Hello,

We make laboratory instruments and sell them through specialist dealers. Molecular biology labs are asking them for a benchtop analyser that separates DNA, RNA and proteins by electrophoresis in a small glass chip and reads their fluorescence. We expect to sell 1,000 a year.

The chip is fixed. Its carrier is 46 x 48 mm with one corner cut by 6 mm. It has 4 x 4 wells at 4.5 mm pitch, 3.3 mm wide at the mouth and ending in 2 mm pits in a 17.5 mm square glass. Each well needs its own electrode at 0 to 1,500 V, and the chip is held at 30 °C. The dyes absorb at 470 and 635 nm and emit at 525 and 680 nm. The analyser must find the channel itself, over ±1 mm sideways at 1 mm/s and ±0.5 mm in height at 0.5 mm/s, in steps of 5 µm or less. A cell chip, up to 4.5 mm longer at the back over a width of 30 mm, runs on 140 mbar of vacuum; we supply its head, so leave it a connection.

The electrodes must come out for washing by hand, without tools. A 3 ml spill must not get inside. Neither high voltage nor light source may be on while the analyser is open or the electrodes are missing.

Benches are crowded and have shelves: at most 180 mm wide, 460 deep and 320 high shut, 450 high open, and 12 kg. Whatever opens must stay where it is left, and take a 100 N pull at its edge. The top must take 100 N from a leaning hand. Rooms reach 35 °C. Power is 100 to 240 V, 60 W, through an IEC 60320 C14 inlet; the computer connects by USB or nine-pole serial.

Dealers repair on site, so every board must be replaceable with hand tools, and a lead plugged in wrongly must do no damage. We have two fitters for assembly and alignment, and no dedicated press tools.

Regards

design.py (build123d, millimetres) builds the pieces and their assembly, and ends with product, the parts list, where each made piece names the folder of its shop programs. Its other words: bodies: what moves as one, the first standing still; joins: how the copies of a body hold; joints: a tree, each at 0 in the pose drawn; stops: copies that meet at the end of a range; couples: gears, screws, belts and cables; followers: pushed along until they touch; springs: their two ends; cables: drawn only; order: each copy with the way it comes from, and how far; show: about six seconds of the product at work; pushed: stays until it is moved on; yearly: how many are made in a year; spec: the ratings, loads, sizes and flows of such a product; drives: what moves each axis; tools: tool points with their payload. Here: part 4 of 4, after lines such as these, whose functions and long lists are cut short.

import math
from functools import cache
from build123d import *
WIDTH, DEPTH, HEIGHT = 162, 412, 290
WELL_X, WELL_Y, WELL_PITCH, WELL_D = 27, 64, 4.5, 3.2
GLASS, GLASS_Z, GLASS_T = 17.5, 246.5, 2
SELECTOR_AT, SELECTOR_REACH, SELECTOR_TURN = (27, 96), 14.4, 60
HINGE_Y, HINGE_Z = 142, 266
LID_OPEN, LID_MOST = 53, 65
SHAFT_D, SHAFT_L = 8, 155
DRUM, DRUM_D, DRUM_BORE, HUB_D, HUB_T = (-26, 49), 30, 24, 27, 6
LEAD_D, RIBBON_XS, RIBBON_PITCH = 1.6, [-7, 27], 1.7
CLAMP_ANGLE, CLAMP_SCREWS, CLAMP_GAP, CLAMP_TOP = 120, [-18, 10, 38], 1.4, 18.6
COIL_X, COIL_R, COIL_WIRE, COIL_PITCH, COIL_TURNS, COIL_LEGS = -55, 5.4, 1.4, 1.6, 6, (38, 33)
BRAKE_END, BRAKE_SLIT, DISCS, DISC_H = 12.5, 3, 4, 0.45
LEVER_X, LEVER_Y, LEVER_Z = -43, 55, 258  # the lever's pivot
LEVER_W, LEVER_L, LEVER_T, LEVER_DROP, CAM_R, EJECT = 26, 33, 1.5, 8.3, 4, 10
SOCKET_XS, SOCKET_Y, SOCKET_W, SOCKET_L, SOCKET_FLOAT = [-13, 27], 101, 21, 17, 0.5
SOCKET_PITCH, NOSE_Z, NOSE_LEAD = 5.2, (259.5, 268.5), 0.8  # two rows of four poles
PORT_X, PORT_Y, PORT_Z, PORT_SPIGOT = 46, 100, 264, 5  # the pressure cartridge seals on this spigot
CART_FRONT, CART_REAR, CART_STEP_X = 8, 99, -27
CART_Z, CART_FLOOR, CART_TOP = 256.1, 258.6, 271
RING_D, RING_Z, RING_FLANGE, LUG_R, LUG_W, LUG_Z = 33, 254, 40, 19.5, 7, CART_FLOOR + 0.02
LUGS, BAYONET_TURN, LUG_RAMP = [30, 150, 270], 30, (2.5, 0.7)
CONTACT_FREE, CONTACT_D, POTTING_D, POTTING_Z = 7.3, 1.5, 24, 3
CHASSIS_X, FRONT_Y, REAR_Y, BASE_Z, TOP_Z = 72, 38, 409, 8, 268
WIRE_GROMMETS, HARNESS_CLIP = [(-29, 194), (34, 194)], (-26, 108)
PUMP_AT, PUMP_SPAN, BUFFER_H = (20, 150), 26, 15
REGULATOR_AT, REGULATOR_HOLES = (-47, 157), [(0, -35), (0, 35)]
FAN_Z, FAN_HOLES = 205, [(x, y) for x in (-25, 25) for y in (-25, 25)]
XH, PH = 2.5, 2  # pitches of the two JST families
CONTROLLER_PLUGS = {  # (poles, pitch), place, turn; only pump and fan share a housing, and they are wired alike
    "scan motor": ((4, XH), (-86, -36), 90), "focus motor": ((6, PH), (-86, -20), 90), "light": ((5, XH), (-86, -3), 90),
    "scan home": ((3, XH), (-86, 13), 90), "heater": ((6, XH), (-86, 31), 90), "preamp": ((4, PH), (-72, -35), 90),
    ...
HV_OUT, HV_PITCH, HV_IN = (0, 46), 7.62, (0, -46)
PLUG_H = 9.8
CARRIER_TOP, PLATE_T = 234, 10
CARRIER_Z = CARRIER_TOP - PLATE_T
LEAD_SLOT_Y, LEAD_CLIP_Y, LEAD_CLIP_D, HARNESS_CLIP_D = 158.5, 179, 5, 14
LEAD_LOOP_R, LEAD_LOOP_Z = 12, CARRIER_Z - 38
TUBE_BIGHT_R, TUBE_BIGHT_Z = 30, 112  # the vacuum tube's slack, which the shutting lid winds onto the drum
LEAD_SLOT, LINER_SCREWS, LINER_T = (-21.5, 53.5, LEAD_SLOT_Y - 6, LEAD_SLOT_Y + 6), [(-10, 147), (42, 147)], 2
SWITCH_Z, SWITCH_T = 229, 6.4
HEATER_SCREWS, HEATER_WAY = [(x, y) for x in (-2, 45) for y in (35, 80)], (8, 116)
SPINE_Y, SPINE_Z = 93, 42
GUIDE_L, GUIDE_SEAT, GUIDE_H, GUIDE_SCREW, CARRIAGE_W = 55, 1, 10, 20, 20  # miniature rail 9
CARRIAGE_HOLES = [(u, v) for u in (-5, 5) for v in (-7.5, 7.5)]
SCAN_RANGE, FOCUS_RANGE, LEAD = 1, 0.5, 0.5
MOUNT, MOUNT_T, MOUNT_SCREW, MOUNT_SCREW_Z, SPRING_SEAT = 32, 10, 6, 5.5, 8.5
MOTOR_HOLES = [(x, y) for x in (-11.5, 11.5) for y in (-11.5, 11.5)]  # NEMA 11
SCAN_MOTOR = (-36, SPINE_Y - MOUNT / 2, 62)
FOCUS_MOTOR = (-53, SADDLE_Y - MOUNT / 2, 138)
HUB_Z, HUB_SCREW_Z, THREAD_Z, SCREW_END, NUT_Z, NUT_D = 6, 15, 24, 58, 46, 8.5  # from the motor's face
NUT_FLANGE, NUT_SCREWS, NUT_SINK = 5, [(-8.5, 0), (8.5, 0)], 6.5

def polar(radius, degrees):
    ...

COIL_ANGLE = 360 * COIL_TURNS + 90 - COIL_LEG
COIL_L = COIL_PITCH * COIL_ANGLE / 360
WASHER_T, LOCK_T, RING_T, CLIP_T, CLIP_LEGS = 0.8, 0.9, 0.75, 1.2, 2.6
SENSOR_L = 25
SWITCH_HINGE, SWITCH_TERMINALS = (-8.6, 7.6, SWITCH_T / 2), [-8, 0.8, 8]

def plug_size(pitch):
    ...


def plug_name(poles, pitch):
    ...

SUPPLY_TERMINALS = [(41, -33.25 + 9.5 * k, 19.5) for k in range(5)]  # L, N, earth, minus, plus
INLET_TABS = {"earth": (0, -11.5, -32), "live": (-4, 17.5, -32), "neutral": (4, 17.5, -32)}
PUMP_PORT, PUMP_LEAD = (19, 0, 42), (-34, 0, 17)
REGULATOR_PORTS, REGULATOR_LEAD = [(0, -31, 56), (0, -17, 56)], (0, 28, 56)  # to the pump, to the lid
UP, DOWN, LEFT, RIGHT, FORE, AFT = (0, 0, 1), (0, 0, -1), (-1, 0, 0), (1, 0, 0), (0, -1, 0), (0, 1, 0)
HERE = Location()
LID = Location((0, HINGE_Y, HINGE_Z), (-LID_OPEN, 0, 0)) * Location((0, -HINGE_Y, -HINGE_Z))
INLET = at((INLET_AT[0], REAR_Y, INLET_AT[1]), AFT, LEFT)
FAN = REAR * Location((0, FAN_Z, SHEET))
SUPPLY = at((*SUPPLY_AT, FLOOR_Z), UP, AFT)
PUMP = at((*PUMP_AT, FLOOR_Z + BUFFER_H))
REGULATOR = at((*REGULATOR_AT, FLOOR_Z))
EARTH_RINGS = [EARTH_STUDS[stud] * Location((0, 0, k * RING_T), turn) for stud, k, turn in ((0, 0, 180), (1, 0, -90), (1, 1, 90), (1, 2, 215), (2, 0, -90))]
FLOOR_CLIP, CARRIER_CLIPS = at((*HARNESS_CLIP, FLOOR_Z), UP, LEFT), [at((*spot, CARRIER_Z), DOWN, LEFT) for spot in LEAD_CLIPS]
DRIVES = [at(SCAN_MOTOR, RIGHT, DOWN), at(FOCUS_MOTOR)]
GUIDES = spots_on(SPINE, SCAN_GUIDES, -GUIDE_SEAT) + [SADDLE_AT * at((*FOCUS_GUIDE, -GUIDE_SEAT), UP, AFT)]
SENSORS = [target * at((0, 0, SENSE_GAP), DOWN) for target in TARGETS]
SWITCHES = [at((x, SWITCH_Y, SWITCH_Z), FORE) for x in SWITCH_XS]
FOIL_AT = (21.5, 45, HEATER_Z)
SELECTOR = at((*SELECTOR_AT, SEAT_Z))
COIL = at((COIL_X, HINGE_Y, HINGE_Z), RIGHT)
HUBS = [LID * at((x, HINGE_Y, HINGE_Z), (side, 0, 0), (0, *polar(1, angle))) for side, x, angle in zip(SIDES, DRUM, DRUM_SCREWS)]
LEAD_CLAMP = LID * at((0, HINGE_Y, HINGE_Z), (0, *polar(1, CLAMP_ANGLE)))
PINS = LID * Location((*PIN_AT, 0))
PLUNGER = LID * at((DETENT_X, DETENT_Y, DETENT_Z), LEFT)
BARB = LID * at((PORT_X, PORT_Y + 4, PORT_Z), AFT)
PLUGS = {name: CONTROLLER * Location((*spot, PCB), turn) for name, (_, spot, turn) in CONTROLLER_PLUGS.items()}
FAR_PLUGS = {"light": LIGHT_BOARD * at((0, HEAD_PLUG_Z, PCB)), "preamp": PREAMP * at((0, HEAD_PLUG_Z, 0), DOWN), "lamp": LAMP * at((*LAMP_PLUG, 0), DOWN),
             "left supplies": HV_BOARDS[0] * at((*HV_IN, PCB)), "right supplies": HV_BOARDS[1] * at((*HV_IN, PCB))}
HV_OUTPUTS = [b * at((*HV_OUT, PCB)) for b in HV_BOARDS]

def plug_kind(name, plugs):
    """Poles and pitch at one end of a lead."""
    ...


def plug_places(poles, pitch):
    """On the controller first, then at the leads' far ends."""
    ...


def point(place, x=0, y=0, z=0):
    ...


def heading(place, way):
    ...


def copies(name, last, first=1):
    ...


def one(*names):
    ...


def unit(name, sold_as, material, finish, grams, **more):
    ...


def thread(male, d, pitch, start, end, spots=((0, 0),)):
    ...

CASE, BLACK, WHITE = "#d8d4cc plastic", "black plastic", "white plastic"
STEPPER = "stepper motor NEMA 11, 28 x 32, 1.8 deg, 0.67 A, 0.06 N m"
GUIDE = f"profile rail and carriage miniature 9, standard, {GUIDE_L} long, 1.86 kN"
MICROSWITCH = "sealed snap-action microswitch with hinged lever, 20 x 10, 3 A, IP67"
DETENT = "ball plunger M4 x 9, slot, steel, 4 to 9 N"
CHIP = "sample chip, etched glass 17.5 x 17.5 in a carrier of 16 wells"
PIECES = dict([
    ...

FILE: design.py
    unit("Vacuum pump", "miniature diaphragm vacuum pump 12 V 3 W, 1 l/min", "PPS and steel", "dark grey plastic", 95),
    unit("Vacuum regulator", "electronic vacuum regulator with pressure sensor and vent valve, 12 V 2 W, 0 to -1 bar for 0 to 5 V, 15 x 50 x 82", "PBT and aluminium", "light grey plastic", 100,
         threads=thread(False, 3, 0.5, 0, 6, REGULATOR_HOLES)),
    unit("Pump buffer", "rubber buffer mount 15 x 15 M4, two tapped holes", "rubber", "black rubber", 7, threads=thread(False, 4, 0.7, 0, 4) + thread(False, 4, 0.7, BUFFER_H, BUFFER_H - 4)),
    unit("Hose barb", "barbed nipple for 2.5 mm tube, plain shank 4 x 9", "brass", "nickel", 1.4),
    unit("Serial socket", "D-sub socket DE-9, right angle", "PBT and steel", "tin", 9),
    unit("USB socket", "USB-B socket, right angle", "PBT and steel", "tin", 3.5),
    unit("High voltage module", "regulated DC-DC converter module, 12 V in, 0 to 1500 V out, sources and sinks 60 uA, with current monitor, potted", "epoxy", BLACK, 16),
    # Each plug is a soldered header and the cable's housing that is pushed onto it, drawn as one
    unit("High voltage plug", f"high-voltage header and plug, keyed, 8 poles in separate wells, pitch {HV_PITCH}, 2 kV", "PA6", WHITE, 5),
    *[unit(plug_name(poles, pitch), f"JST {family} header and plug, {poles} poles, {amps} A", "PA6", WHITE, round(grams * poles, 1))
      for family, pitch, amps, grams, most in (("XH", XH, 3, 0.2, 9), ("PH", PH, 2, 0.1, 7)) for poles in range(2, most + 1)],
    unit("Guide rail", GUIDE, "bearing steel", "ground steel", 21),
    unit("Guide carriage", GUIDE, "bearing steel", "ground steel", 16, threads=thread(False, 3, 0.5, GUIDE_H, GUIDE_H - 3, CARRIAGE_HOLES)),
    unit("Motor", STEPPER, "laminated steel", "black paint", 106.5, threads=thread(False, 2.5, 0.45, 0, -2.5, MOTOR_HOLES)),
    unit("Motor shaft", STEPPER, "stainless steel 303", "ground steel", 3.5),
    unit("Home sensor", "inductive proximity sensor M5 x 0.5, 10 to 30 V, NPN open collector, range 1.5", "stainless steel 303", "stainless steel", 4, threads=thread(True, 5, 0.5, 0, -SENSOR_L)),
    unit("Objective lens", "moulded aspheric lens 6.35, f 4.5, NA 0.55, working distance 2.9", "glass", "clear", 0.2),
    unit("Condenser lens", "moulded aspheric lens 12, f 10", "glass", "clear", 0.8),
    unit("Dichroic", "long-pass dichroic mirror 14 x 12 x 1.1 (495, 570 and 655 nm)", "glass", "clear", 0.45),
    unit("Fold mirror", "front-surface mirror 14 x 12 x 1.1", "glass", "chrome", 0.45),
    unit("Filter", "band-pass filter 10 x 2 (470, 525, 635 and 680 nm)", "glass", "clear", 0.4),
    unit("Blue LED", "LED 5 mm, 470 nm, 30 mA", "epoxy", "clear", 0.3),
    unit("Laser diode", "laser diode 635 nm 10 mW, 55 to 70 mA, with monitor diode, TO-56, laser's cathode and monitor's anode on the case", "steel", "gold", 0.3),
    unit("Laser socket", "socket for a TO-56 laser diode, 3 poles on a 2 mm circle, low profile", "PBT", BLACK, 0.1),
    unit("Pinhole", "precision pinhole 0.2 in a blackened disc 15 x 0.5", "stainless steel 304", "blackened steel", 0.7),
    unit("Photodiode", "silicon photodiode BPX61, TO-39", "steel", "nickel", 0.5),
    unit("Shield can", "board shield can 22 x 32 x 4.5", "tinplate", "tin", 2.7),
    unit("Foil heater", "polyimide foil heater 12 V 8 W with thermistor and thermal fuse", "polyimide", "#b8741a plastic", 1),
    unit("Heater spacer", "round spacer M3 x 2, bore 3.2, outside 6, nylon", "PA6", "natural white nylon", 0.046),
    unit("Lid switch", MICROSWITCH, "PBT", BLACK, 1.6),
    unit("Switch lever", MICROSWITCH, "stainless steel 301", "stainless steel", 0.15),
    unit("Selector washer", "large washer DIN 9021 M2.5, 8 x 0.8", "stainless steel 304", "stainless steel", 0.3),
    unit("Chip carrier", CHIP, "ABS", "#8fb35a plastic", 5, inside=BLACK, prop=True),
    unit("Chip glass", CHIP, "glass", "clear", 1.4, prop=True),
    unit("Hinge shaft", f"ground shaft 8 h6 x {SHAFT_L}", "stainless steel 420", "ground steel", 60),
    unit("Hinge bush", "flanged plain bush 8 x 10 x 10, flange 15, plastic", "filled PA6", "dark grey plastic", 0.55),
    unit("Disc spring", "disc spring DIN 2093 A, 8 x 4.2 x 0.4, 210 N", "spring steel 51CrV4", "dark grey", 0.11, flexible=True),
    unit("Plunger body", DETENT, "mild steel", "blackened steel", 0.67, threads=thread(True, 4, 0.7, -9, 0)),
    unit("Plunger ball", DETENT, "hardened steel", "hardened steel", 0.064),
    unit("Lid socket", "floating high-voltage socket, 2 x 4 poles in separate wells, pitch 5.2, 2 kV", "PBT", WHITE, 7),
    unit("Cartridge plug", "high-voltage board plug, 2 x 4 poles in separate wells, pitch 5.2, 2 kV", "PBT", WHITE, 5),
    unit("Spring contact", f"surface-mount spring-loaded contact pin 1.5 x {CONTACT_FREE} free, stroke 1.5, 0.6 N at 6.3", "brass", "gold", 0.08),
    unit("Contact potting", "two-part silicone potting compound, 20 kV/mm", "silicone", "clear", 1),
    ("Electrode", {"bought": "platinum wire 0.5, cut to length", "material": "platinum", "finish": "silver"}),
])

# ---- Cables. A cable of several cores is drawn as its sheath, without the cores that fan out at its plugs
def wire(d, finish, *through):
    return {"d": d, "finish": finish, "through": [[p[2] if len(p) > 2 else "frame", list(p[0]), list(p[1])] for p in through]}


def plug_top(plug, pitch, pole=0):
    return point(plug, pole, 0, PLUG_H * plug_size(pitch))


def out_of(name, plugs=FAR_PLUGS, body="frame", pole=0):
    return plug_top(plugs[name], CONTROLLER_PLUGS[name][0][1], pole), heading(plugs[name], UP), body


def into(name, plugs=PLUGS, pole=0):
    return plug_top(plugs[name], CONTROLLER_PLUGS[name][0][1], pole), heading(plugs[name], DOWN)


def to_controller(name, lane, pole=0):
    """Along the left of the chassis, and square into the plug."""
    _, y, z = point(PLUGS[name], pole)
    return ((lane, y - 22, z + 4), AFT), into(name, pole=pole)


def in_clip(clip, d, across, up):
    x, y, z = point(clip, z=d / 2 + CLIP_T)
    return [((x + across, y + along, z + up), AFT) for along in (-6, 6)]


def under_spine(across, up):
    """Through the harness clip, off its middle by these two sizes."""
    return in_clip(FLOOR_CLIP, HARNESS_CLIP_D, across, up)


def round_drum(place, x, radius, degrees):
    y, z = polar(radius, degrees)
    return point(place, x, HINGE_Y + y, HINGE_Z + z), heading(place, (0, *polar(1, degrees - 90))), "lid" if place is LID else "frame"


def down_from_drum(x, d):
    radius = (DRUM_D + d) / 2 + 0.4
    return *[round_drum(HERE, x, radius, a) for a in (15, 0)], *[((x, HINGE_Y + radius, z), DOWN) for z in (CARRIER_TOP + LINER_T, CARRIER_Z - 2)]


def electrode_lead(side, k):
    """One of the sixteen. The loop under the carrier pays out the 15 mm that the shutting lid winds onto the drum. Beyond each clip the shortest leads are cut too short for their plug to reach the other board."""
    x, board, pole = RIBBON_XS[side] + RIBBON_PITCH * (k - 3.5), HV_OUTPUTS[side], HV_PITCH * (k - 3.5)
    socket = SOCKET_XS[side] + SOCKET_PITCH * (k // 2 - 1.5), SOCKET_Y + SOCKET_L, sum(NOSE_Z) / 2 + SOCKET_PITCH * (0.5 - k % 2)
    clamped = [round_drum(LID, x, (DRUM_D + CLAMP_GAP) / 2, CLAMP_ANGLE + a) for a in (20, 0, -20)]
    across, up = polar(1.65 * bool(k), 360 * k / 7)
    clip, r = in_clip(CARRIER_CLIPS[side], LEAD_CLIP_D, across, up), LEAD_LOOP_R
    (bundle, y, z), _ = clip[0]
    loop = [((x, y - 3 * r, LEAD_LOOP_Z), DOWN), (((x + bundle) / 2, y - 2 * r, LEAD_LOOP_Z - r + up), AFT), ((bundle, y - r - up, LEAD_LOOP_Z), UP), ((bundle, y - r - up, z - r - up), UP)]
    return wire(LEAD_D, "white silicone", (point(LID, *socket), heading(LID, AFT), "lid"), *clamped, *down_from_drum(x, LEAD_D), *loop, *clip,
                ((x * 0.7, point(board, pole)[1] - 24, 236), AFT), (plug_top(board, HV_PITCH, pole), heading(board, DOWN)))


def supply_terminal(k):
    return point(SUPPLY, *SUPPLY_TERMINALS[k]), DOWN


def ring_end(k, sense=1):
    return point(EARTH_RINGS[k], 17, 0, 2.15), heading(EARTH_RINGS[k], (sense, 0, 0))


def switch_terminal(k, terminal):
    return point(SWITCHES[k], SWITCH_TERMINALS[terminal], -9.3, SWITCH_T / 2)


def cores(colours, *through):
    """Single wires side by side."""
    shifts = [1.4 * (k - (len(colours) - 1) / 2) for k in range(len(colours))]
    across = [Vector(AFT if abs(p[1][0]) > 0.9 else RIGHT) for p in through]
    return [wire(1.3, f"{colour} plastic", *[(tuple(Vector(p[0]) + a * shift), *p[1:]) for p, a in zip(through, across)]) for colour, shift in zip(colours, shifts)]


def through_front(x, z):
    return ((x, FRONT_Y - 3, z), AFT), ((x, FRONT_Y + 3, z), AFT), ((x, FRONT_Y + 10, z - 9), DOWN), ((x, FRONT_Y + 5, 60), DOWN)


def switch_lead(k, terminal):
    """Each switch has its own pair; the controller links them in series and reads both."""
    (x, z), core = WIRE_GROMMETS[k], 2 * k + terminal - 1.5
    across = [((12 + 1.4 * core, 50, 15), LEFT)] * k
    return wire(1.3, "yellow plastic", (switch_terminal(k, terminal), DOWN), *through_front(x + 1.4 * terminal - 0.7 - 2.5 * k, z), *across, *under_spine(1.4 * core - 2.5, -2),
                *to_controller("lid switches", 1.4 * core - 21, 2 * XH * core))


EARTH_CORE = "green and yellow plastic"
CABLES = [
    wire(2.4, "brown plastic", (point(INLET, *INLET_TABS["live"]), FORE), ((46, 338, 70), (0, -0.5, -1)), supply_terminal(0)),
    wire(2.4, "blue plastic", (point(INLET, *INLET_TABS["neutral"]), FORE), ((37, 338, 70), (0, -0.5, -1)), supply_terminal(1)),
    wire(2.4, EARTH_CORE, (point(INLET, *INLET_TABS["earth"]), FORE), ((-12, 360, 36), DOWN), ring_end(0, -1)),
    wire(2.4, EARTH_CORE, ring_end(1), ((44, 331, 23), UP), ((42, 336, 42), UP), ((35, 327, 54), (-0.6, -1, 0)), supply_terminal(2)),
    wire(2.4, EARTH_CORE, ring_end(2), ring_end(4, -1)),
    wire(2.4, EARTH_CORE, ring_end(3), ((21, 339, 26), UP), ((21, 326, 46), FORE), supply_terminal(3)),  # the return of any leak from a well or a lead
    wire(2, "black plastic", out_of("power", PLUGS, pole=1.25), ((-22, 314, 50), (1, 0, 0.6)), ((8, 318, 54), RIGHT), supply_terminal(3)),
    wire(2, "red plastic", out_of("power", PLUGS, pole=-1.25), ((-22, 311, 47), (1, 0, 0.5)), ((0, 315, 48), RIGHT), supply_terminal(4)),
    wire(3, "grey plastic", (point(DRIVES[0], 16, 0, -27), DOWN), ((-48, SPINE_Y - 6, 22), (1, 0.6, -0.3)), *under_spine(-5, 4.5), *to_controller("scan motor", -29)),
    wire(3, "grey plastic", (point(DRIVES[1], 16, 0, -27), RIGHT, "scan stage"), ((-24, 57, 95), DOWN, "scan stage"), ((-25, 53, 48), DOWN), *under_spine(-1.7, 4.5), *to_controller("focus motor", -26)),
    *cores(("red", "blue", "white", "black"), out_of("light", body="scan stage"), ((-24, 54, 72), (0, -1, -1)), ((-18, 48, 45), DOWN), *under_spine(-2, 1), *to_controller("light", -24)),
    wire(3, "black plastic", out_of("preamp", body="scan stage"), ((36, 56, 62), DOWN), ((6, 62, 26), LEFT), *under_spine(5, 4.5), *to_controller("preamp", -16)),
    wire(3, "black plastic", (point(SENSORS[0], z=-SENSOR_L), RIGHT), ((65, 77, 38), DOWN), ((48, 84, 20), LEFT), ((-4, 88, 18), LEFT), *under_spine(5, 1), *to_controller("scan home", -24)),
    wire(3, "black plastic", (point(SENSORS[1], z=-SENSOR_L), UP, "focus arm"), ((10, 54.5, 218), FORE, "focus arm"), ((10, 45, 208), DOWN, "focus arm"), ((-6, 45, 55), DOWN), *under_spine(1.7, 4.5), *to_controller("focus home", -16)),
    *cores(("red", "black", "white", "white"), ((HEATER_WAY[0], FOIL_AT[1] + 10, 236.8), AFT), ((HEATER_WAY[0], 107, 237.5), AFT), ((*HEATER_WAY, 228), DOWN), ((-8, 135, 160), (0, 0.3, -1)), *to_controller("heater", -24)),
    *[switch_lead(k, terminal) for k in range(2) for terminal in range(2)],
    *cores(("green", "yellow", "red"), out_of("lamp"), ((60, 32, 207), (-1, 0, -0.8)), ((45, 28, 196), LEFT), *through_front(WIRE_GROMMETS[1][0] + 2, WIRE_GROMMETS[1][1]), ((8, 58, 14), LEFT), *under_spine(2.5, -4.5), *to_controller("lamp", -12)),
    *cores(("red", "black"), (point(PUMP, *PUMP_LEAD), LEFT), ((-24, 158, 48), (0, 1, 0.8)), *to_controller("pump", -19)),
    wire(3, "black plastic", (point(REGULATOR, *REGULATOR_LEAD), UP), ((-36, 197, 88), (1, 0.6, 1)), *to_controller("regulator", -28)),
    *cores(("red", "black"), (point(FAN, 0, -29.8, 6), DOWN), ((-14, 388, 135), (-0.5, -0.4, -1)), into("fan")),
    wire(4, "grey plastic", out_of("left supplies", PLUGS), ((-26, 279.5, 134.5), UP), into("left supplies", FAR_PLUGS)),
    wire(4, "grey plastic", out_of("right supplies", PLUGS), into("right supplies", FAR_PLUGS)),
    *[electrode_lead(side, k) for side in range(2) for k in range(8)],
    # The pump draws through the regulator, which holds the port of a pressure cartridge at -140 mbar and vents it; electrophoresis runs without either.
    wire(4, "clear silicone", (point(BARB, z=9), heading(BARB, UP), "lid"), *[round_drum(LID, PORT_X, DRUM_D / 2 + 2.4, a) for a in (130, 100)], *down_from_drum(PORT_X, 4),
         ((PORT_X, LEAD_SLOT_Y, TUBE_BIGHT_Z + TUBE_BIGHT_R), DOWN), ((PORT_X - TUBE_BIGHT_R, LEAD_SLOT_Y, TUBE_BIGHT_Z), LEFT), (point(REGULATOR, *REGULATOR_PORTS[1]), DOWN)),
    wire(4, "clear silicone", (point(REGULATOR, *REGULATOR_PORTS[0]), UP), ((-4, 136, 100), RIGHT), (point(PUMP, *PUMP_PORT), DOWN)),
]

# ---- Order of assembly
LID_UP, LID_DOWN, LID_FORE, LID_AFT = (heading(LID, way) for way in (UP, DOWN, FORE, AFT))


def put(what, way=None, travel=40, **more):
    what = [what] if isinstance(what, str) else what
    return {"put": what, **({"from": list(way), "travel": travel} if way else {}), **more}


def from_sides(name, each, first=1, travel=40):
    return [put(copies(name, first + each - 1, first), LEFT, travel), put(copies(name, first + 2 * each - 1, first + each), RIGHT, travel)]


def group(name, *steps):
    return {"group": name, "steps": list(steps)}


def plug_copies(plugs):
    """By lead, the copies at its controller's end or at its far end."""
    kinds = {name: plug_kind(name, plugs) for name in plugs}
    return {name: f"{plug_name(*kind)}-{plug_places(*kind).index(plugs[name]) + 1}" for name, kind in kinds.items()}


ON_CONTROLLER, FAR = one("Serial socket", "USB socket") + list(plug_copies(PLUGS).values()), plug_copies(FAR_PLUGS)
COVER_LIMITERS = {name: [copies("Cover limiter", k + 2, k) for k in firsts] for name, firsts in (("left cover", (1, 7)), ("right cover", (4, 10)))}  # in the floor, and at the back


def supply_board(k, inward, outward):
    return group(f"supplies {k}", put(f"High voltage board-{k}"), put(copies("High voltage module", 8 * k, 8 * k - 7) + [f"High voltage plug-{k}", f"Eight pole plug-{k + 1}"], inward),
                 put(copies("Standoff", 4 * k, 4 * k - 3), outward), put(copies("Board screw", 4 * k, 4 * k - 3), inward))


def drive(k, way, across):
    return group(f"drive {k}", put([f"Motor-{k}", f"Motor shaft-{k}"]), put(f"Motor mount-{k}", way), put(copies("Motor screw", 4 * k, 4 * k - 3), way),
                 put(f"Lead screw-{k}", way), put(f"Lead set screw-{k}", across), put(f"Preload spring-{k}", way, 60))


# Lead nuts and sensors are screwed on, the nuts' screws are drawn tight once each stage has run, grommets and O-rings are bent in by hand, and the lid spring's leg is held down while its peg is driven
ORDER = [
    group("floor", put("Base-1"), put(copies("Base nut", 10), UP), put(copies("Earth stud", 2), DOWN), put(copies("Foot", 4), DOWN), put(copies("Foot screw", 4), DOWN),
          put("Power supply-1", UP), put(copies("Supply screw", 4), DOWN), put(copies("Pump buffer", 2), UP), put(copies("Pump washer", 2), DOWN), put(copies("Pump screw", 2), DOWN),
          put("Vacuum pump-1", UP), put(copies("Pump washer", 4, 3), UP), put(copies("Pump screw", 4, 3), UP), put("Harness screw-1", DOWN),
          *[put(name, UP) for name in one("Harness clip", "Clip washer", "Harness nut") + copies("Earth terminal", 4) + copies("Earth washer", 2) + copies("Earth nut", 2)],
          put("Vacuum regulator-1", UP), put(copies("Regulator screw", 2), DOWN)),
    put("@floor"),
    group("left side", put("Left wall-1"), put(copies("Peg grommet", 2), LEFT)),
    group("right side", put("Right wall-1"), put(copies("Peg grommet", 4, 3), RIGHT)),
    group("back", put("Rear panel-1"), put(copies("Rear nut", 6), FORE), put("Earth stud-3", AFT), *[put(name, FORE) for name in ("Earth terminal-5", "Earth washer-3", "Earth nut-3")],
          put(one("Mains inlet", "Mains rocker"), AFT), put(one("Fan frame", "Fan rotor"), FORE),
          *[put(f"Fan nut-{k + 1}", (math.copysign(1, x), 0, 0)) for k, (x, _) in enumerate(FAN_HOLES)], put(copies("Fan screw", 4), AFT)),
    put("@left side", LEFT, 60), put(copies("Rivet", 5), LEFT), put("@right side", RIGHT, 60), put(copies("Rivet", 13, 9), RIGHT),
    put("@back", AFT, 60), put(copies("Rivet", 8, 6), LEFT), put(copies("Rivet", 16, 14), RIGHT),
    group("controller", put("Controller board-1"), put(ON_CONTROLLER, RIGHT),
          put(copies("Standoff", 14, 9), LEFT), put(copies("Board screw", 14, 9), RIGHT)),
    supply_board(1, RIGHT, LEFT), supply_board(2, LEFT, RIGHT),
    group("lights", put("Light board-1"), put(one("Blue LED", "Laser socket"), RIGHT), put(FAR["light"], LEFT), put("Light gasket-1", RIGHT)),
    group("laser", put("Laser holder-1"), put("Laser diode-1", LEFT)),
    group("detectors", put("Preamplifier board-1"), put(copies("Photodiode", 2) + [FAR["preamp"]], LEFT), put(copies("Shield can", 2), RIGHT), put(copies("Light gasket", 3, 2), LEFT)),
    *[group(f"pinhole {k}", put(f"Pinhole slide-{k}"), put(f"Pinhole-{k}", RIGHT)) for k in (1, 2)],
    # The finished head is aligned live on a fixture, under a master objective and a dye target: first the laser, then each pinhole.
    # Until then the screws of holder, slides and light board are only snug.
    group("head", put("Optics block-1"), put(copies("Dichroic", 3) + ["Fold mirror-1"], FORE), put("Optics cover-1", FORE), put(copies("Optics cover screw", 2), FORE),
          *[put([f"{name}-{k}", f"{name}-{k + 2}"], way) for name in ("Filter", "Condenser lens") for k, way in ((1, LEFT), (2, RIGHT))],
          put("Home target-2", UP), put("@laser", LEFT), put(copies("Holder washer", 2), LEFT), put(copies("Holder screw", 2), LEFT),
          put("@pinhole 1", RIGHT), put("@pinhole 2", RIGHT), put(copies("Slide washer", 4), RIGHT), put(copies("Slide screw", 4), RIGHT),
          *from_sides("Head board spacer", 2), put("@lights", LEFT), put("@detectors", RIGHT), *from_sides("Head board washer", 2), *from_sides("Head board screw", 2)),
    drive(1, RIGHT, DOWN), drive(2, UP, RIGHT),
    group("scan nut", put("Nut block-1"), put("Home target-1", RIGHT), put("Lead nut-1", LEFT), put(copies("Lead nut screw", 2), RIGHT)),
    group("focus arm", put("Focus arm-1"), put("Lead nut-2", DOWN), put(copies("Lead nut screw", 4, 3), UP)),
    group("objective", put("Objective barrel-1"), put("Objective lens-1", UP)),
    group("scan sensor", put("Home sensor-1"), put("Sensor nut-2", RIGHT)),
    group("saddle", put("Saddle-1"), put(copies("Block dowel", 2), FORE), put("@drive 2", FORE), put(copies("Focus mount screw", 2), AFT)),
    group("heater", put("Heater plate-1"), put("Foil heater-1", DOWN)),
    group("deck", put("Deck-1"), put("Chip selector-1", UP), *[put(name, DOWN) for name in one("Selector friction ring", "Selector washer", "Selector screw", "Pocket gasket")],
          put(copies("Deck magnet", 2), DOWN)),
    *[group(f"hub {k}", put(f"Drum hub-{k}"), put(f"Hinge bush-{k + 2}", way)) for k, way in ((1, RIGHT), (2, LEFT))],
    group("drum", put("Cable drum-1"), put("@hub 1", LEFT), put("@hub 2", RIGHT), *[put(f"Drum screw-{k + 1}", heading(HUBS[k], RIGHT)) for k in range(2)]),
    group("brake", put("Brake block-1"), *[put(name, LID_DOWN) for name in ["Brake washer-1", *copies("Disc spring", DISCS), "Brake bolt-1"]]),
    *[group(f"post {k}", put(f"Hinge post-{k}"), put(f"Post dowel-{k}", DOWN)) for k in (1, 2)],
    *[group(f"arm {k}", put(f"Hinge arm-{k}"), put(f"Hinge bush-{k}", way)) for k, way in ((1, RIGHT), (2, LEFT))],
    group("electrode base", put("Electrode base-1"), put("O-ring-1", LID_DOWN), put("Contact seal-1", LID_UP)),
    group("cartridge board", put("Cartridge board-1"), put(copies("Cartridge plug", 2) + copies("Spring contact", 16), LID_DOWN)),
    group("pin set", put(copies("Electrode", 16)), put("Pin carrier-1", LID_UP)),
    group("cartridge", put("Cartridge body-1"), put("Interlock finger-1", LID_DOWN), put("@electrode base", LID_UP), put("@cartridge board", LID_UP), put("Cartridge front-1", LID_UP),
          put(copies("Long cartridge screw", 6) + ["Cartridge screw-1"], LID_UP), put("Contact potting-1", in_place="poured"), put("Cartridge cover-1", LID_UP), put(copies("Cartridge screw", 4, 2), LID_UP),
          put("@pin set", LID_DOWN), put("Bayonet cover-1", LID_DOWN, turn={"at": point(PINS, z=RING_Z), "axis": LID_DOWN, "angle": BAYONET_TURN})),
    group("tray", put("Lid frame-1"), *[put(name, LID_DOWN) for name in one("Interlock insert", "Interlock screw", "Interlock nut")],
          put("Lever friction ring-1", LID_UP), put("Release lever-1", LID_DOWN), put("Lever pin-1", RIGHT),
          put(copies("Lid socket", 2), LID_DOWN), put("Socket retainer-1", LID_DOWN), put("Retainer screw-1", LID_DOWN), put("Hose barb-1", LID_AFT),
          put(copies("Lid magnet", 2), LID_UP), put(one("Left rail", "Right rail"), LID_UP), put(copies("Rail screw", 2), LID_DOWN), *from_sides("Arm dowel", 1),
          put("@cartridge", LID_FORE, 120), put(one("Plunger body", "Plunger ball"), RIGHT)),
    group("lid", put("Hinge shaft-1"), put("@drum", RIGHT, 120), put("@brake", LEFT, 60), put("Drum drive screw-1", LEFT), put("Lid spring-1", LEFT), put("Spring peg-1", LEFT),
          put("@post 1", LEFT), put("@post 2", RIGHT), put(copies("Post set screw", 2), AFT), put("@tray", LID_DOWN, 60), put(copies("Brake screw", 2), LID_DOWN),
          put("@arm 1", LEFT), put("@arm 2", RIGHT), *from_sides("Arm screw", 2), put("Lead clamp-1", heading(LEAD_CLAMP, UP)), put(copies("Lead clamp screw", 3), heading(LEAD_CLAMP, UP)),
          put("Lid shell-1", LID_UP, 60), put(copies("Shell screw", 4), LID_DOWN),
          *from_sides("Hinge cheek", 1), put(copies("Cheek screw", 2), LID_DOWN, 10)),

    group("carrier", put("Carrier plate-1"), put(copies("Deck dowel", 2), UP), put("Lead liner-1", UP), put(copies("Liner screw", 2), UP),
          put(copies("Heater spacer", 4), UP), put("@heater", UP), put(copies("Heater screw", 4), DOWN)),
    group("optics", put("Spine-1"), put(copies("Spine dowel", 2), UP), put("Scan stop-1", FORE),
          *[put([f"Guide rail-{k}", f"Guide carriage-{k}"], FORE) for k in (1, 2)], put(copies("Guide screw", 4), FORE),
          put("@drive 1", FORE), put(copies("Scan mount screw", 2), AFT), put("@scan nut", RIGHT, 60),
          put("@saddle", FORE), put(copies("Saddle screw", 8) + copies("Nut block screw", 2), FORE),
          put("Sensor bracket-1", FORE), put(copies("Bracket screw", 2), FORE), put("Sensor nut-1", FORE), put("@scan sensor", RIGHT),
          put(["Guide rail-3", "Guide carriage-3"], FORE), put(copies("Guide screw", 6, 5), FORE),
          put("@focus arm", UP, 50), put("Shoulder set screw-1", LEFT), put(copies("Focus arm screw", 4), FORE), put("Focus stop-1", FORE), put("@head", FORE), put(copies("Block screw", 4), FORE),
          put("@objective", UP), put("Barrel screw-1", FORE), put("Home sensor-2", UP), put("Sensor nut-3", UP),
          put("@carrier", UP), put(copies("Spine screw", 4), UP),
          *[put([f"Lid switch-{k}", f"Switch lever-{k}"], FORE) for k in (1, 2)], put(copies("Switch screw", 4), FORE),
          put("@deck", UP), put(copies("Deck screw", 4), UP), put("@lid", UP, 60), put(copies("Post screw", 4), DOWN),
          put(copies("Lead clip", 2), DOWN), put(copies("Clip washer", 3, 2), DOWN), put(copies("Lead clip screw", 2), DOWN)),
    put("@optics", UP, 240), *from_sides("Frame screw", 4),
    put("@controller", path=[[0, -8, 0], [4, 0, 0], [0, 0, 250]]), put(copies("Standoff screw", 14, 9), LEFT),
    put("@supplies 1", path=[[5, 0, 0], [0, 0, 140]]), put("@supplies 2", path=[[-5, 0, 0], [0, 0, 140]]), *from_sides("Standoff screw", 4),
    group("lamp", put("Lamp board-1"), put(FAR["lamp"], AFT)),
    group("front plate", put("Front plate-1"), put(copies("Front nut", 2), RIGHT), put(copies("Front nut", 4, 3), LEFT), put(copies("Wire grommet", 2), FORE)),
    group("front", put("Front panel-1"), put("Light pipe-1", AFT), put("@lamp", AFT), put(copies("Lamp screw", 2), AFT), put("@front plate", AFT), put(copies("Panel screw", 4), AFT)),
    put("@front", FORE, 70), *from_sides("Front screw", 2),
    put("Light baffle-1", UP, 60), put(copies("Baffle screw", 2), UP),
    group("top", put("Top plate-1"), put(copies("Top nut", 2), RIGHT), put(copies("Top nut", 4, 3), LEFT)),
    put("@top", UP), *from_sides("Top screw", 2),
    *[group(name, put(f"{name.capitalize()}-1"), put(floor, DOWN), put(rear, AFT)) for name, (floor, rear) in COVER_LIMITERS.items()],
    put("@left cover", LEFT, 90), put("@right cover", RIGHT, 90), put(copies("Cover screw", 6), DOWN, 12), put(copies("Cover screw", 12, 7), AFT),
    put(one("Chip carrier", "Chip glass"), UP, 12),
]


def joined(kind, host, *names):
    return [[name, host, kind] for group_of in names for name in group_of]


def paired(kind, first, second, count):
    return [[a, b, kind] for a, b in zip(copies(first, count), copies(second, count))]


def hinge(name, on, where, axis, span=None, **more):
    return {"name": name, "type": "hinge", "on": on, "moves": more.pop("moves", name), "at": list(where), "axis": list(axis), **({"range": span} if span else {}), **more}


def slide(name, on, where, axis, span, **more):
    return {**hinge(name, on, where, axis, span, **more), "type": "slide"}


LEG_END = (COIL * Location((0, 0, COIL_L), COIL_ANGLE)) * Location((COIL_R, COIL_LEGS[1], 0))

product = {
    "name": "Benchtop chip electrophoresis analyser",
    "yearly": 1000,
    "pieces": PIECES,
    "bodies": {
        "frame": ["Base-1"],
        "lid": one("Lid frame", "Lid shell", "Left rail", "Right rail", "Interlock insert", "Interlock nut", "Interlock screw", "Lever pin", "Lever friction ring", "Socket retainer", "Retainer screw", "Hose barb",
                   "Plunger body", "Brake block", "Spring peg", "Brake bolt", "Brake washer", "Cable drum", "Drum drive screw", "Lead clamp")
               + copies("Disc spring", DISCS) + copies("Shell screw", 4) + copies("Arm screw", 4) + copies("Hinge bush", 4) + copies("Lead clamp screw", 3)
               + [c for name in ("Brake screw", "Hinge arm", "Drum hub", "Drum screw", "Arm dowel", "Hinge cheek", "Cheek screw", "Rail screw", "Lid socket", "Lid magnet") for c in copies(name, 2)],
        "lever": ["Release lever-1"],
        "cartridge": one("Cartridge body", "Cartridge front", "Cartridge cover", "Cartridge board", "Electrode base", "Contact seal", "Contact potting", "O-ring", "Pin carrier", "Interlock finger") + copies("Cartridge plug", 2)
                     + copies("Long cartridge screw", 6) + copies("Cartridge screw", 4) + copies("Spring contact", 16) + copies("Electrode", 16),
        "bayonet": ["Bayonet cover-1"],
        "detent": ["Plunger ball-1"],
        "selector": one("Chip selector", "Selector washer", "Selector screw"),
        "scan stage": one("Saddle", "Nut block", "Lead nut", "Focus stop", "Optics block", "Optics cover", "Fold mirror", "Light board", "Blue LED", "Laser diode", "Laser socket", "Laser holder", "Preamplifier board")
                      + ["Guide rail-3", "Motor-2", "Motor mount-2", "Preload spring-2", FAR["light"], FAR["preamp"]] + copies("Guide screw", 6, 5) + copies("Motor screw", 8, 5)
                      + copies("Saddle screw", 8) + copies("Dichroic", 3) + copies("Light gasket", 3)
                      + [c for name in ("Guide carriage", "Focus mount screw", "Nut block screw", "Lead nut screw", "Home target", "Block dowel", "Optics cover screw", "Holder washer", "Holder screw",
                                        "Pinhole", "Pinhole slide", "Photodiode", "Shield can") for c in copies(name, 2)]
                      + [c for name in ("Block screw", "Filter", "Condenser lens", "Head board spacer", "Head board washer", "Head board screw", "Slide washer", "Slide screw") for c in copies(name, 4)],
        "focus arm": one("Focus arm", "Shoulder set screw", "Objective barrel", "Barrel screw", "Objective lens") + ["Guide carriage-3", "Lead nut-2", "Home sensor-2", "Sensor nut-3"]
                     + copies("Focus arm screw", 4) + copies("Lead nut screw", 4, 3),
        "scan screw": ["Motor shaft-1", "Lead screw-1", "Lead set screw-1"],
        "focus screw": ["Motor shaft-2", "Lead screw-2", "Lead set screw-2"],
        "fan": ["Fan rotor-1"],
        "mains switch": ["Mains rocker-1"],
        "interlock 1": ["Switch lever-1"],
        "interlock 2": ["Switch lever-2"],
    },
    "joins": [
        *joined("press", "Base-1", copies("Base nut", 10), copies("Earth stud", 2)),
        *joined("press", "Rear panel-1", copies("Rear nut", 6), ["Earth stud-3"]),
        *joined("press", "Front plate-1", copies("Front nut", 4)),
        *joined("press", "Top plate-1", copies("Top nut", 4)),
        *[j for name, limiters in COVER_LIMITERS.items() for j in joined("press", f"{name.capitalize()}-1", *limiters)],
        ["Mains inlet-1", "Rear panel-1", "snap"],
        ["Light pipe-1", "Front panel-1", "glue"],
        *joined("solder", "Controller board-1", ON_CONTROLLER),
        *[j for k in (1, 2) for j in joined("solder", f"High voltage board-{k}", copies("High voltage module", 8 * k, 8 * k - 7), [f"High voltage plug-{k}", f"Eight pole plug-{k + 1}"])],
        *joined("solder", "Light board-1", one("Blue LED", "Laser socket"), [FAR["light"]]),
        *joined("solder", "Preamplifier board-1", copies("Photodiode", 2), copies("Shield can", 2), [FAR["preamp"]]),
        [FAR["lamp"], "Lamp board-1", "solder"],
        *joined("solder", "Cartridge board-1", copies("Cartridge plug", 2), copies("Spring contact", 16)),
        *joined("press", "Spine-1", copies("Spine dowel", 2), ["Scan stop-1"]),
        *joined("press", "Saddle-1", copies("Block dowel", 2)),
        *joined("press", "Carrier plate-1", copies("Deck dowel", 2)),
        ["Laser diode-1", "Laser holder-1", "press"], ["Home target-1", "Nut block-1", "glue"],
        *joined("glue", "Optics block-1", copies("Dichroic", 3), ["Fold mirror-1"], copies("Filter", 4), copies("Condenser lens", 4), ["Home target-2"]),
        *paired("glue", "Pinhole", "Pinhole slide", 2),
        ["Light gasket-1", "Light board-1", "glue"], *joined("glue", "Preamplifier board-1", copies("Light gasket", 3, 2)), ["Pocket gasket-1", "Deck-1", "glue"],  # the foam is self-adhesive on one side
        *joined("glue", "Deck-1", copies("Deck magnet", 2)), *joined("glue", "Lid frame-1", copies("Lid magnet", 2)),
        ["Interlock finger-1", "Cartridge body-1", "glue"], ["Contact seal-1", "Electrode base-1", "press"],
        ["Objective lens-1", "Objective barrel-1", "glue"],
        ["Foil heater-1", "Heater plate-1", "glue"], ["Hose barb-1", "Lid frame-1", "glue"],
        ["Chip glass-1", "Heater plate-1", "rests"],
        *paired("press", "Post dowel", "Hinge post", 2), *paired("press", "Hinge bush", "Hinge arm", 2),
        *[[f"Hinge bush-{k + 2}", f"Drum hub-{k}", "press"] for k in (1, 2)],
        ["Spring peg-1", "Brake block-1", "press"], ["Arm dowel-1", "Left rail-1", "press"], ["Arm dowel-2", "Right rail-1", "press"],
        *joined("press", "Lid frame-1", one("Interlock insert", "Lever pin")),  # the insert is melted in with a hot tip
        *joined("overmould", "Pin carrier-1", copies("Electrode", 16)),
    ],
    "joints": [
        # The spring only lightens the lid, and the brake holds it at any angle. Over the last degree the magnets overcome the brake, and draw the lid onto its pads with 1.1 N m.
        hinge("lid", "frame", (0, HINGE_Y, HINGE_Z), RIGHT, [LID_OPEN - LID_MOST, LID_OPEN], holds_by=["Brake block-1", "Hinge shaft-1"]),
        hinge("lever", "lid", point(LID, LEVER_X, LEVER_Y, LEVER_Z), RIGHT, [0, 90], holds_by=["Lever friction ring-1", "Release lever-1"]),
        slide("cartridge", "lid", point(LID, 0, CART_FRONT, CART_Z), LID_FORE, [0, 105], comes_out=True, holds_by=["Plunger ball-1", "Cartridge body-1"]),
        hinge("bayonet", "cartridge", point(PINS, z=RING_Z), LID_DOWN, [0, BAYONET_TURN], holds_by=["Bayonet cover-1", "Cartridge body-1"]),
        slide("detent", "lid", point(PLUNGER), RIGHT, [0, 0.8]),
        hinge("selector", "frame", point(SELECTOR), UP, [0, SELECTOR_TURN], holds_by=["Selector friction ring-1", "Selector washer-1"]),
        slide("scan", "frame", point(GUIDES[0], z=GUIDE_H), RIGHT, [-SCAN_RANGE, SCAN_RANGE], moves="scan stage"),
        slide("focus", "scan stage", point(GUIDES[2], z=GUIDE_H), UP, [-FOCUS_RANGE, FOCUS_RANGE], moves="focus arm"),
        hinge("scan screw", "frame", SCAN_MOTOR, RIGHT),
        hinge("focus screw", "scan stage", FOCUS_MOTOR, UP),
        hinge("fan", "frame", point(FAN), AFT),
        hinge("mains switch", "frame", point(INLET, 0, 14, 2), UP, [0, 18], holds_by=["Mains rocker-1", "Mains inlet-1"]),
        *[hinge(f"interlock {k + 1}", "frame", point(SWITCHES[k], *SWITCH_HINGE), AFT, [0, 12.5]) for k in range(2)],
    ],
    "stops": [
        {"joint": "lid", "at": LID_OPEN, "between": ["Lid frame-1", "Deck-1"]},
        {"joint": "lid", "at": LID_OPEN - LID_MOST, "between": ["Hinge arm-1", "Carrier plate-1"]},
        {"joint": "lever", "at": 0, "between": ["Release lever-1", "Lid frame-1"]},
        {"joint": "cartridge", "at": 0, "between": ["Cartridge body-1", "Lid frame-1"]},
        *[{"joint": "bayonet", "at": angle, "between": ["Bayonet cover-1", "Cartridge body-1"]} for angle in (0, BAYONET_TURN)],
        *[{"joint": "selector", "at": angle, "between": ["Chip selector-1", "Deck-1"]} for angle in (0, SELECTOR_TURN)],
    ],
    # Each motor turns its screw, and the screw pushes the stage; the pair is listed from the stage's side
    "couples": [{"follows": f"{axis} screw", "drive": axis, "ratio": -360 / LEAD, "between": [f"Lead screw-{k}", f"Lead nut-{k}"]} for k, axis in ((1, "scan"), (2, "focus"))],
    "followers": [
        {"joint": "cartridge", "between": ["Cartridge body-1", "Release lever-1"], "pushed": True},
        {"joint": "detent", "between": ["Plunger ball-1", "Cartridge body-1"], "toward": -1},
        *[{"joint": f"interlock {k}", "between": [f"Switch lever-{k}", pusher], "toward": -1} for k, pusher in ((1, "Interlock screw-1"), (2, "Interlock finger-1"))],
    ],
    "springs": [
        {"copy": "Lid spring-1", "from": ["frame", point(COIL, COIL_R, -COIL_LEGS[0], 0)], "to": ["lid", point(LEG_END)]},
        {"copy": "Preload spring-1", "from": ["frame", point(DRIVES[0], z=SPRING_SEAT)], "to": ["scan stage", point(DRIVES[0], z=NUT_Z - NUT_FLANGE)]},
        {"copy": "Preload spring-2", "from": ["scan stage", point(DRIVES[1], z=SPRING_SEAT)], "to": ["focus arm", point(DRIVES[1], z=NUT_Z - NUT_FLANGE)]},
    ],
    "drives": [  # rated: the end load that the motor's bearings take; peak: half its torque through the screw
        {"joint": "scan", "by": ["Motor-1", "Motor shaft-1"], "rated": 7, "peak": 60, "speed": 1},
        {"joint": "focus", "by": ["Motor-2", "Motor shaft-2"], "rated": 7, "peak": 60, "speed": 0.5},
        {"joint": "fan", "by": ["Fan frame-1", "Fan rotor-1"], "rated": 0.002, "peak": 0.004, "speed": 27000},
    ],
    "tools": [{"on": "Objective barrel-1", "at": [WELL_X, WELL_Y, GLASS_Z], "payload_kg": 0.006}],
    # Mains, 100 to 240 V, 60 VA: inlet, two 1 A fuses, switch, supply. Earth: inlet to its own stud in the base; the supply's case, its 0 V and the rear panel to the stud beside it.
    # 12 V, 4.2 A: supply to the controller, through its 3 A fuse. 5 V, 1 A: the controller's converter.
    # Interlocked 12 V, 0.5 A: through the lid's switch and the cartridge's in series, then a soft start of 0.6 A, to the light board and the 16 high-voltage modules.
    # The processor reads the line behind each switch. There is no stop button.
    # Scan and focus motors, 0.67 A a phase: one A4988 each, four cores. Home sensors: processor inputs, three cores each.
    # Heater 0.7 A, pump 0.25 A, fan 0.15 A: one MOSFET each. The heater's cable also carries its thermistor.
    # Vacuum regulator, 12 V, 0.16 A: set by a filtered PWM output and read by the processor's converter, four cores.
    # LED and laser: a MOSFET each; on the light board a current limiter for the LED, and a power loop round the laser's monitor diode.
    # Electrodes, 0 to 1500 V: on each high-voltage board a DAC, an ADC for the voltages and one for the currents; eight cores to each lid socket. Lamp: two processor outputs.
    "cables": CABLES,
    "order": ORDER,
    "show": [
        {"move": {"lever": 90}, "seconds": 0.7},
        {"move": {"lever": 0}, "seconds": 0.4},
        {"move": {"cartridge": 0}, "seconds": 0.4},
        {"move": {"lid": LID_OPEN}, "seconds": 1.3},
        {"move": {"scan": SCAN_RANGE, "focus": FOCUS_RANGE, "fan": 720}, "seconds": 1},
        {"move": {"scan": -SCAN_RANGE, "focus": -FOCUS_RANGE, "fan": 1440}, "seconds": 1},
        {"move": {"lid": 0, "scan": 0, "focus": 0}, "seconds": 1.3},
    ],
    "spec": {
        "grams": 10000, "size": [WIDTH, DEPTH, None], "volts": 230, "watts": 60, "ip": 20, "hot": {"Foil heater-1": 45},
        "work": [{"drive": "lever", "by": "finger", "out": "cartridge", "travel": EJECT, "newtons": 30}],
        "loads": [{"joint": "lid", "newtons": 100}, {"joint": "lever", "newtons": 50}, {"on": "Right cover-1", "newtons": 100, "way": list(DOWN), "at": [10, 225, HEIGHT - 0.5]}],
    },
}
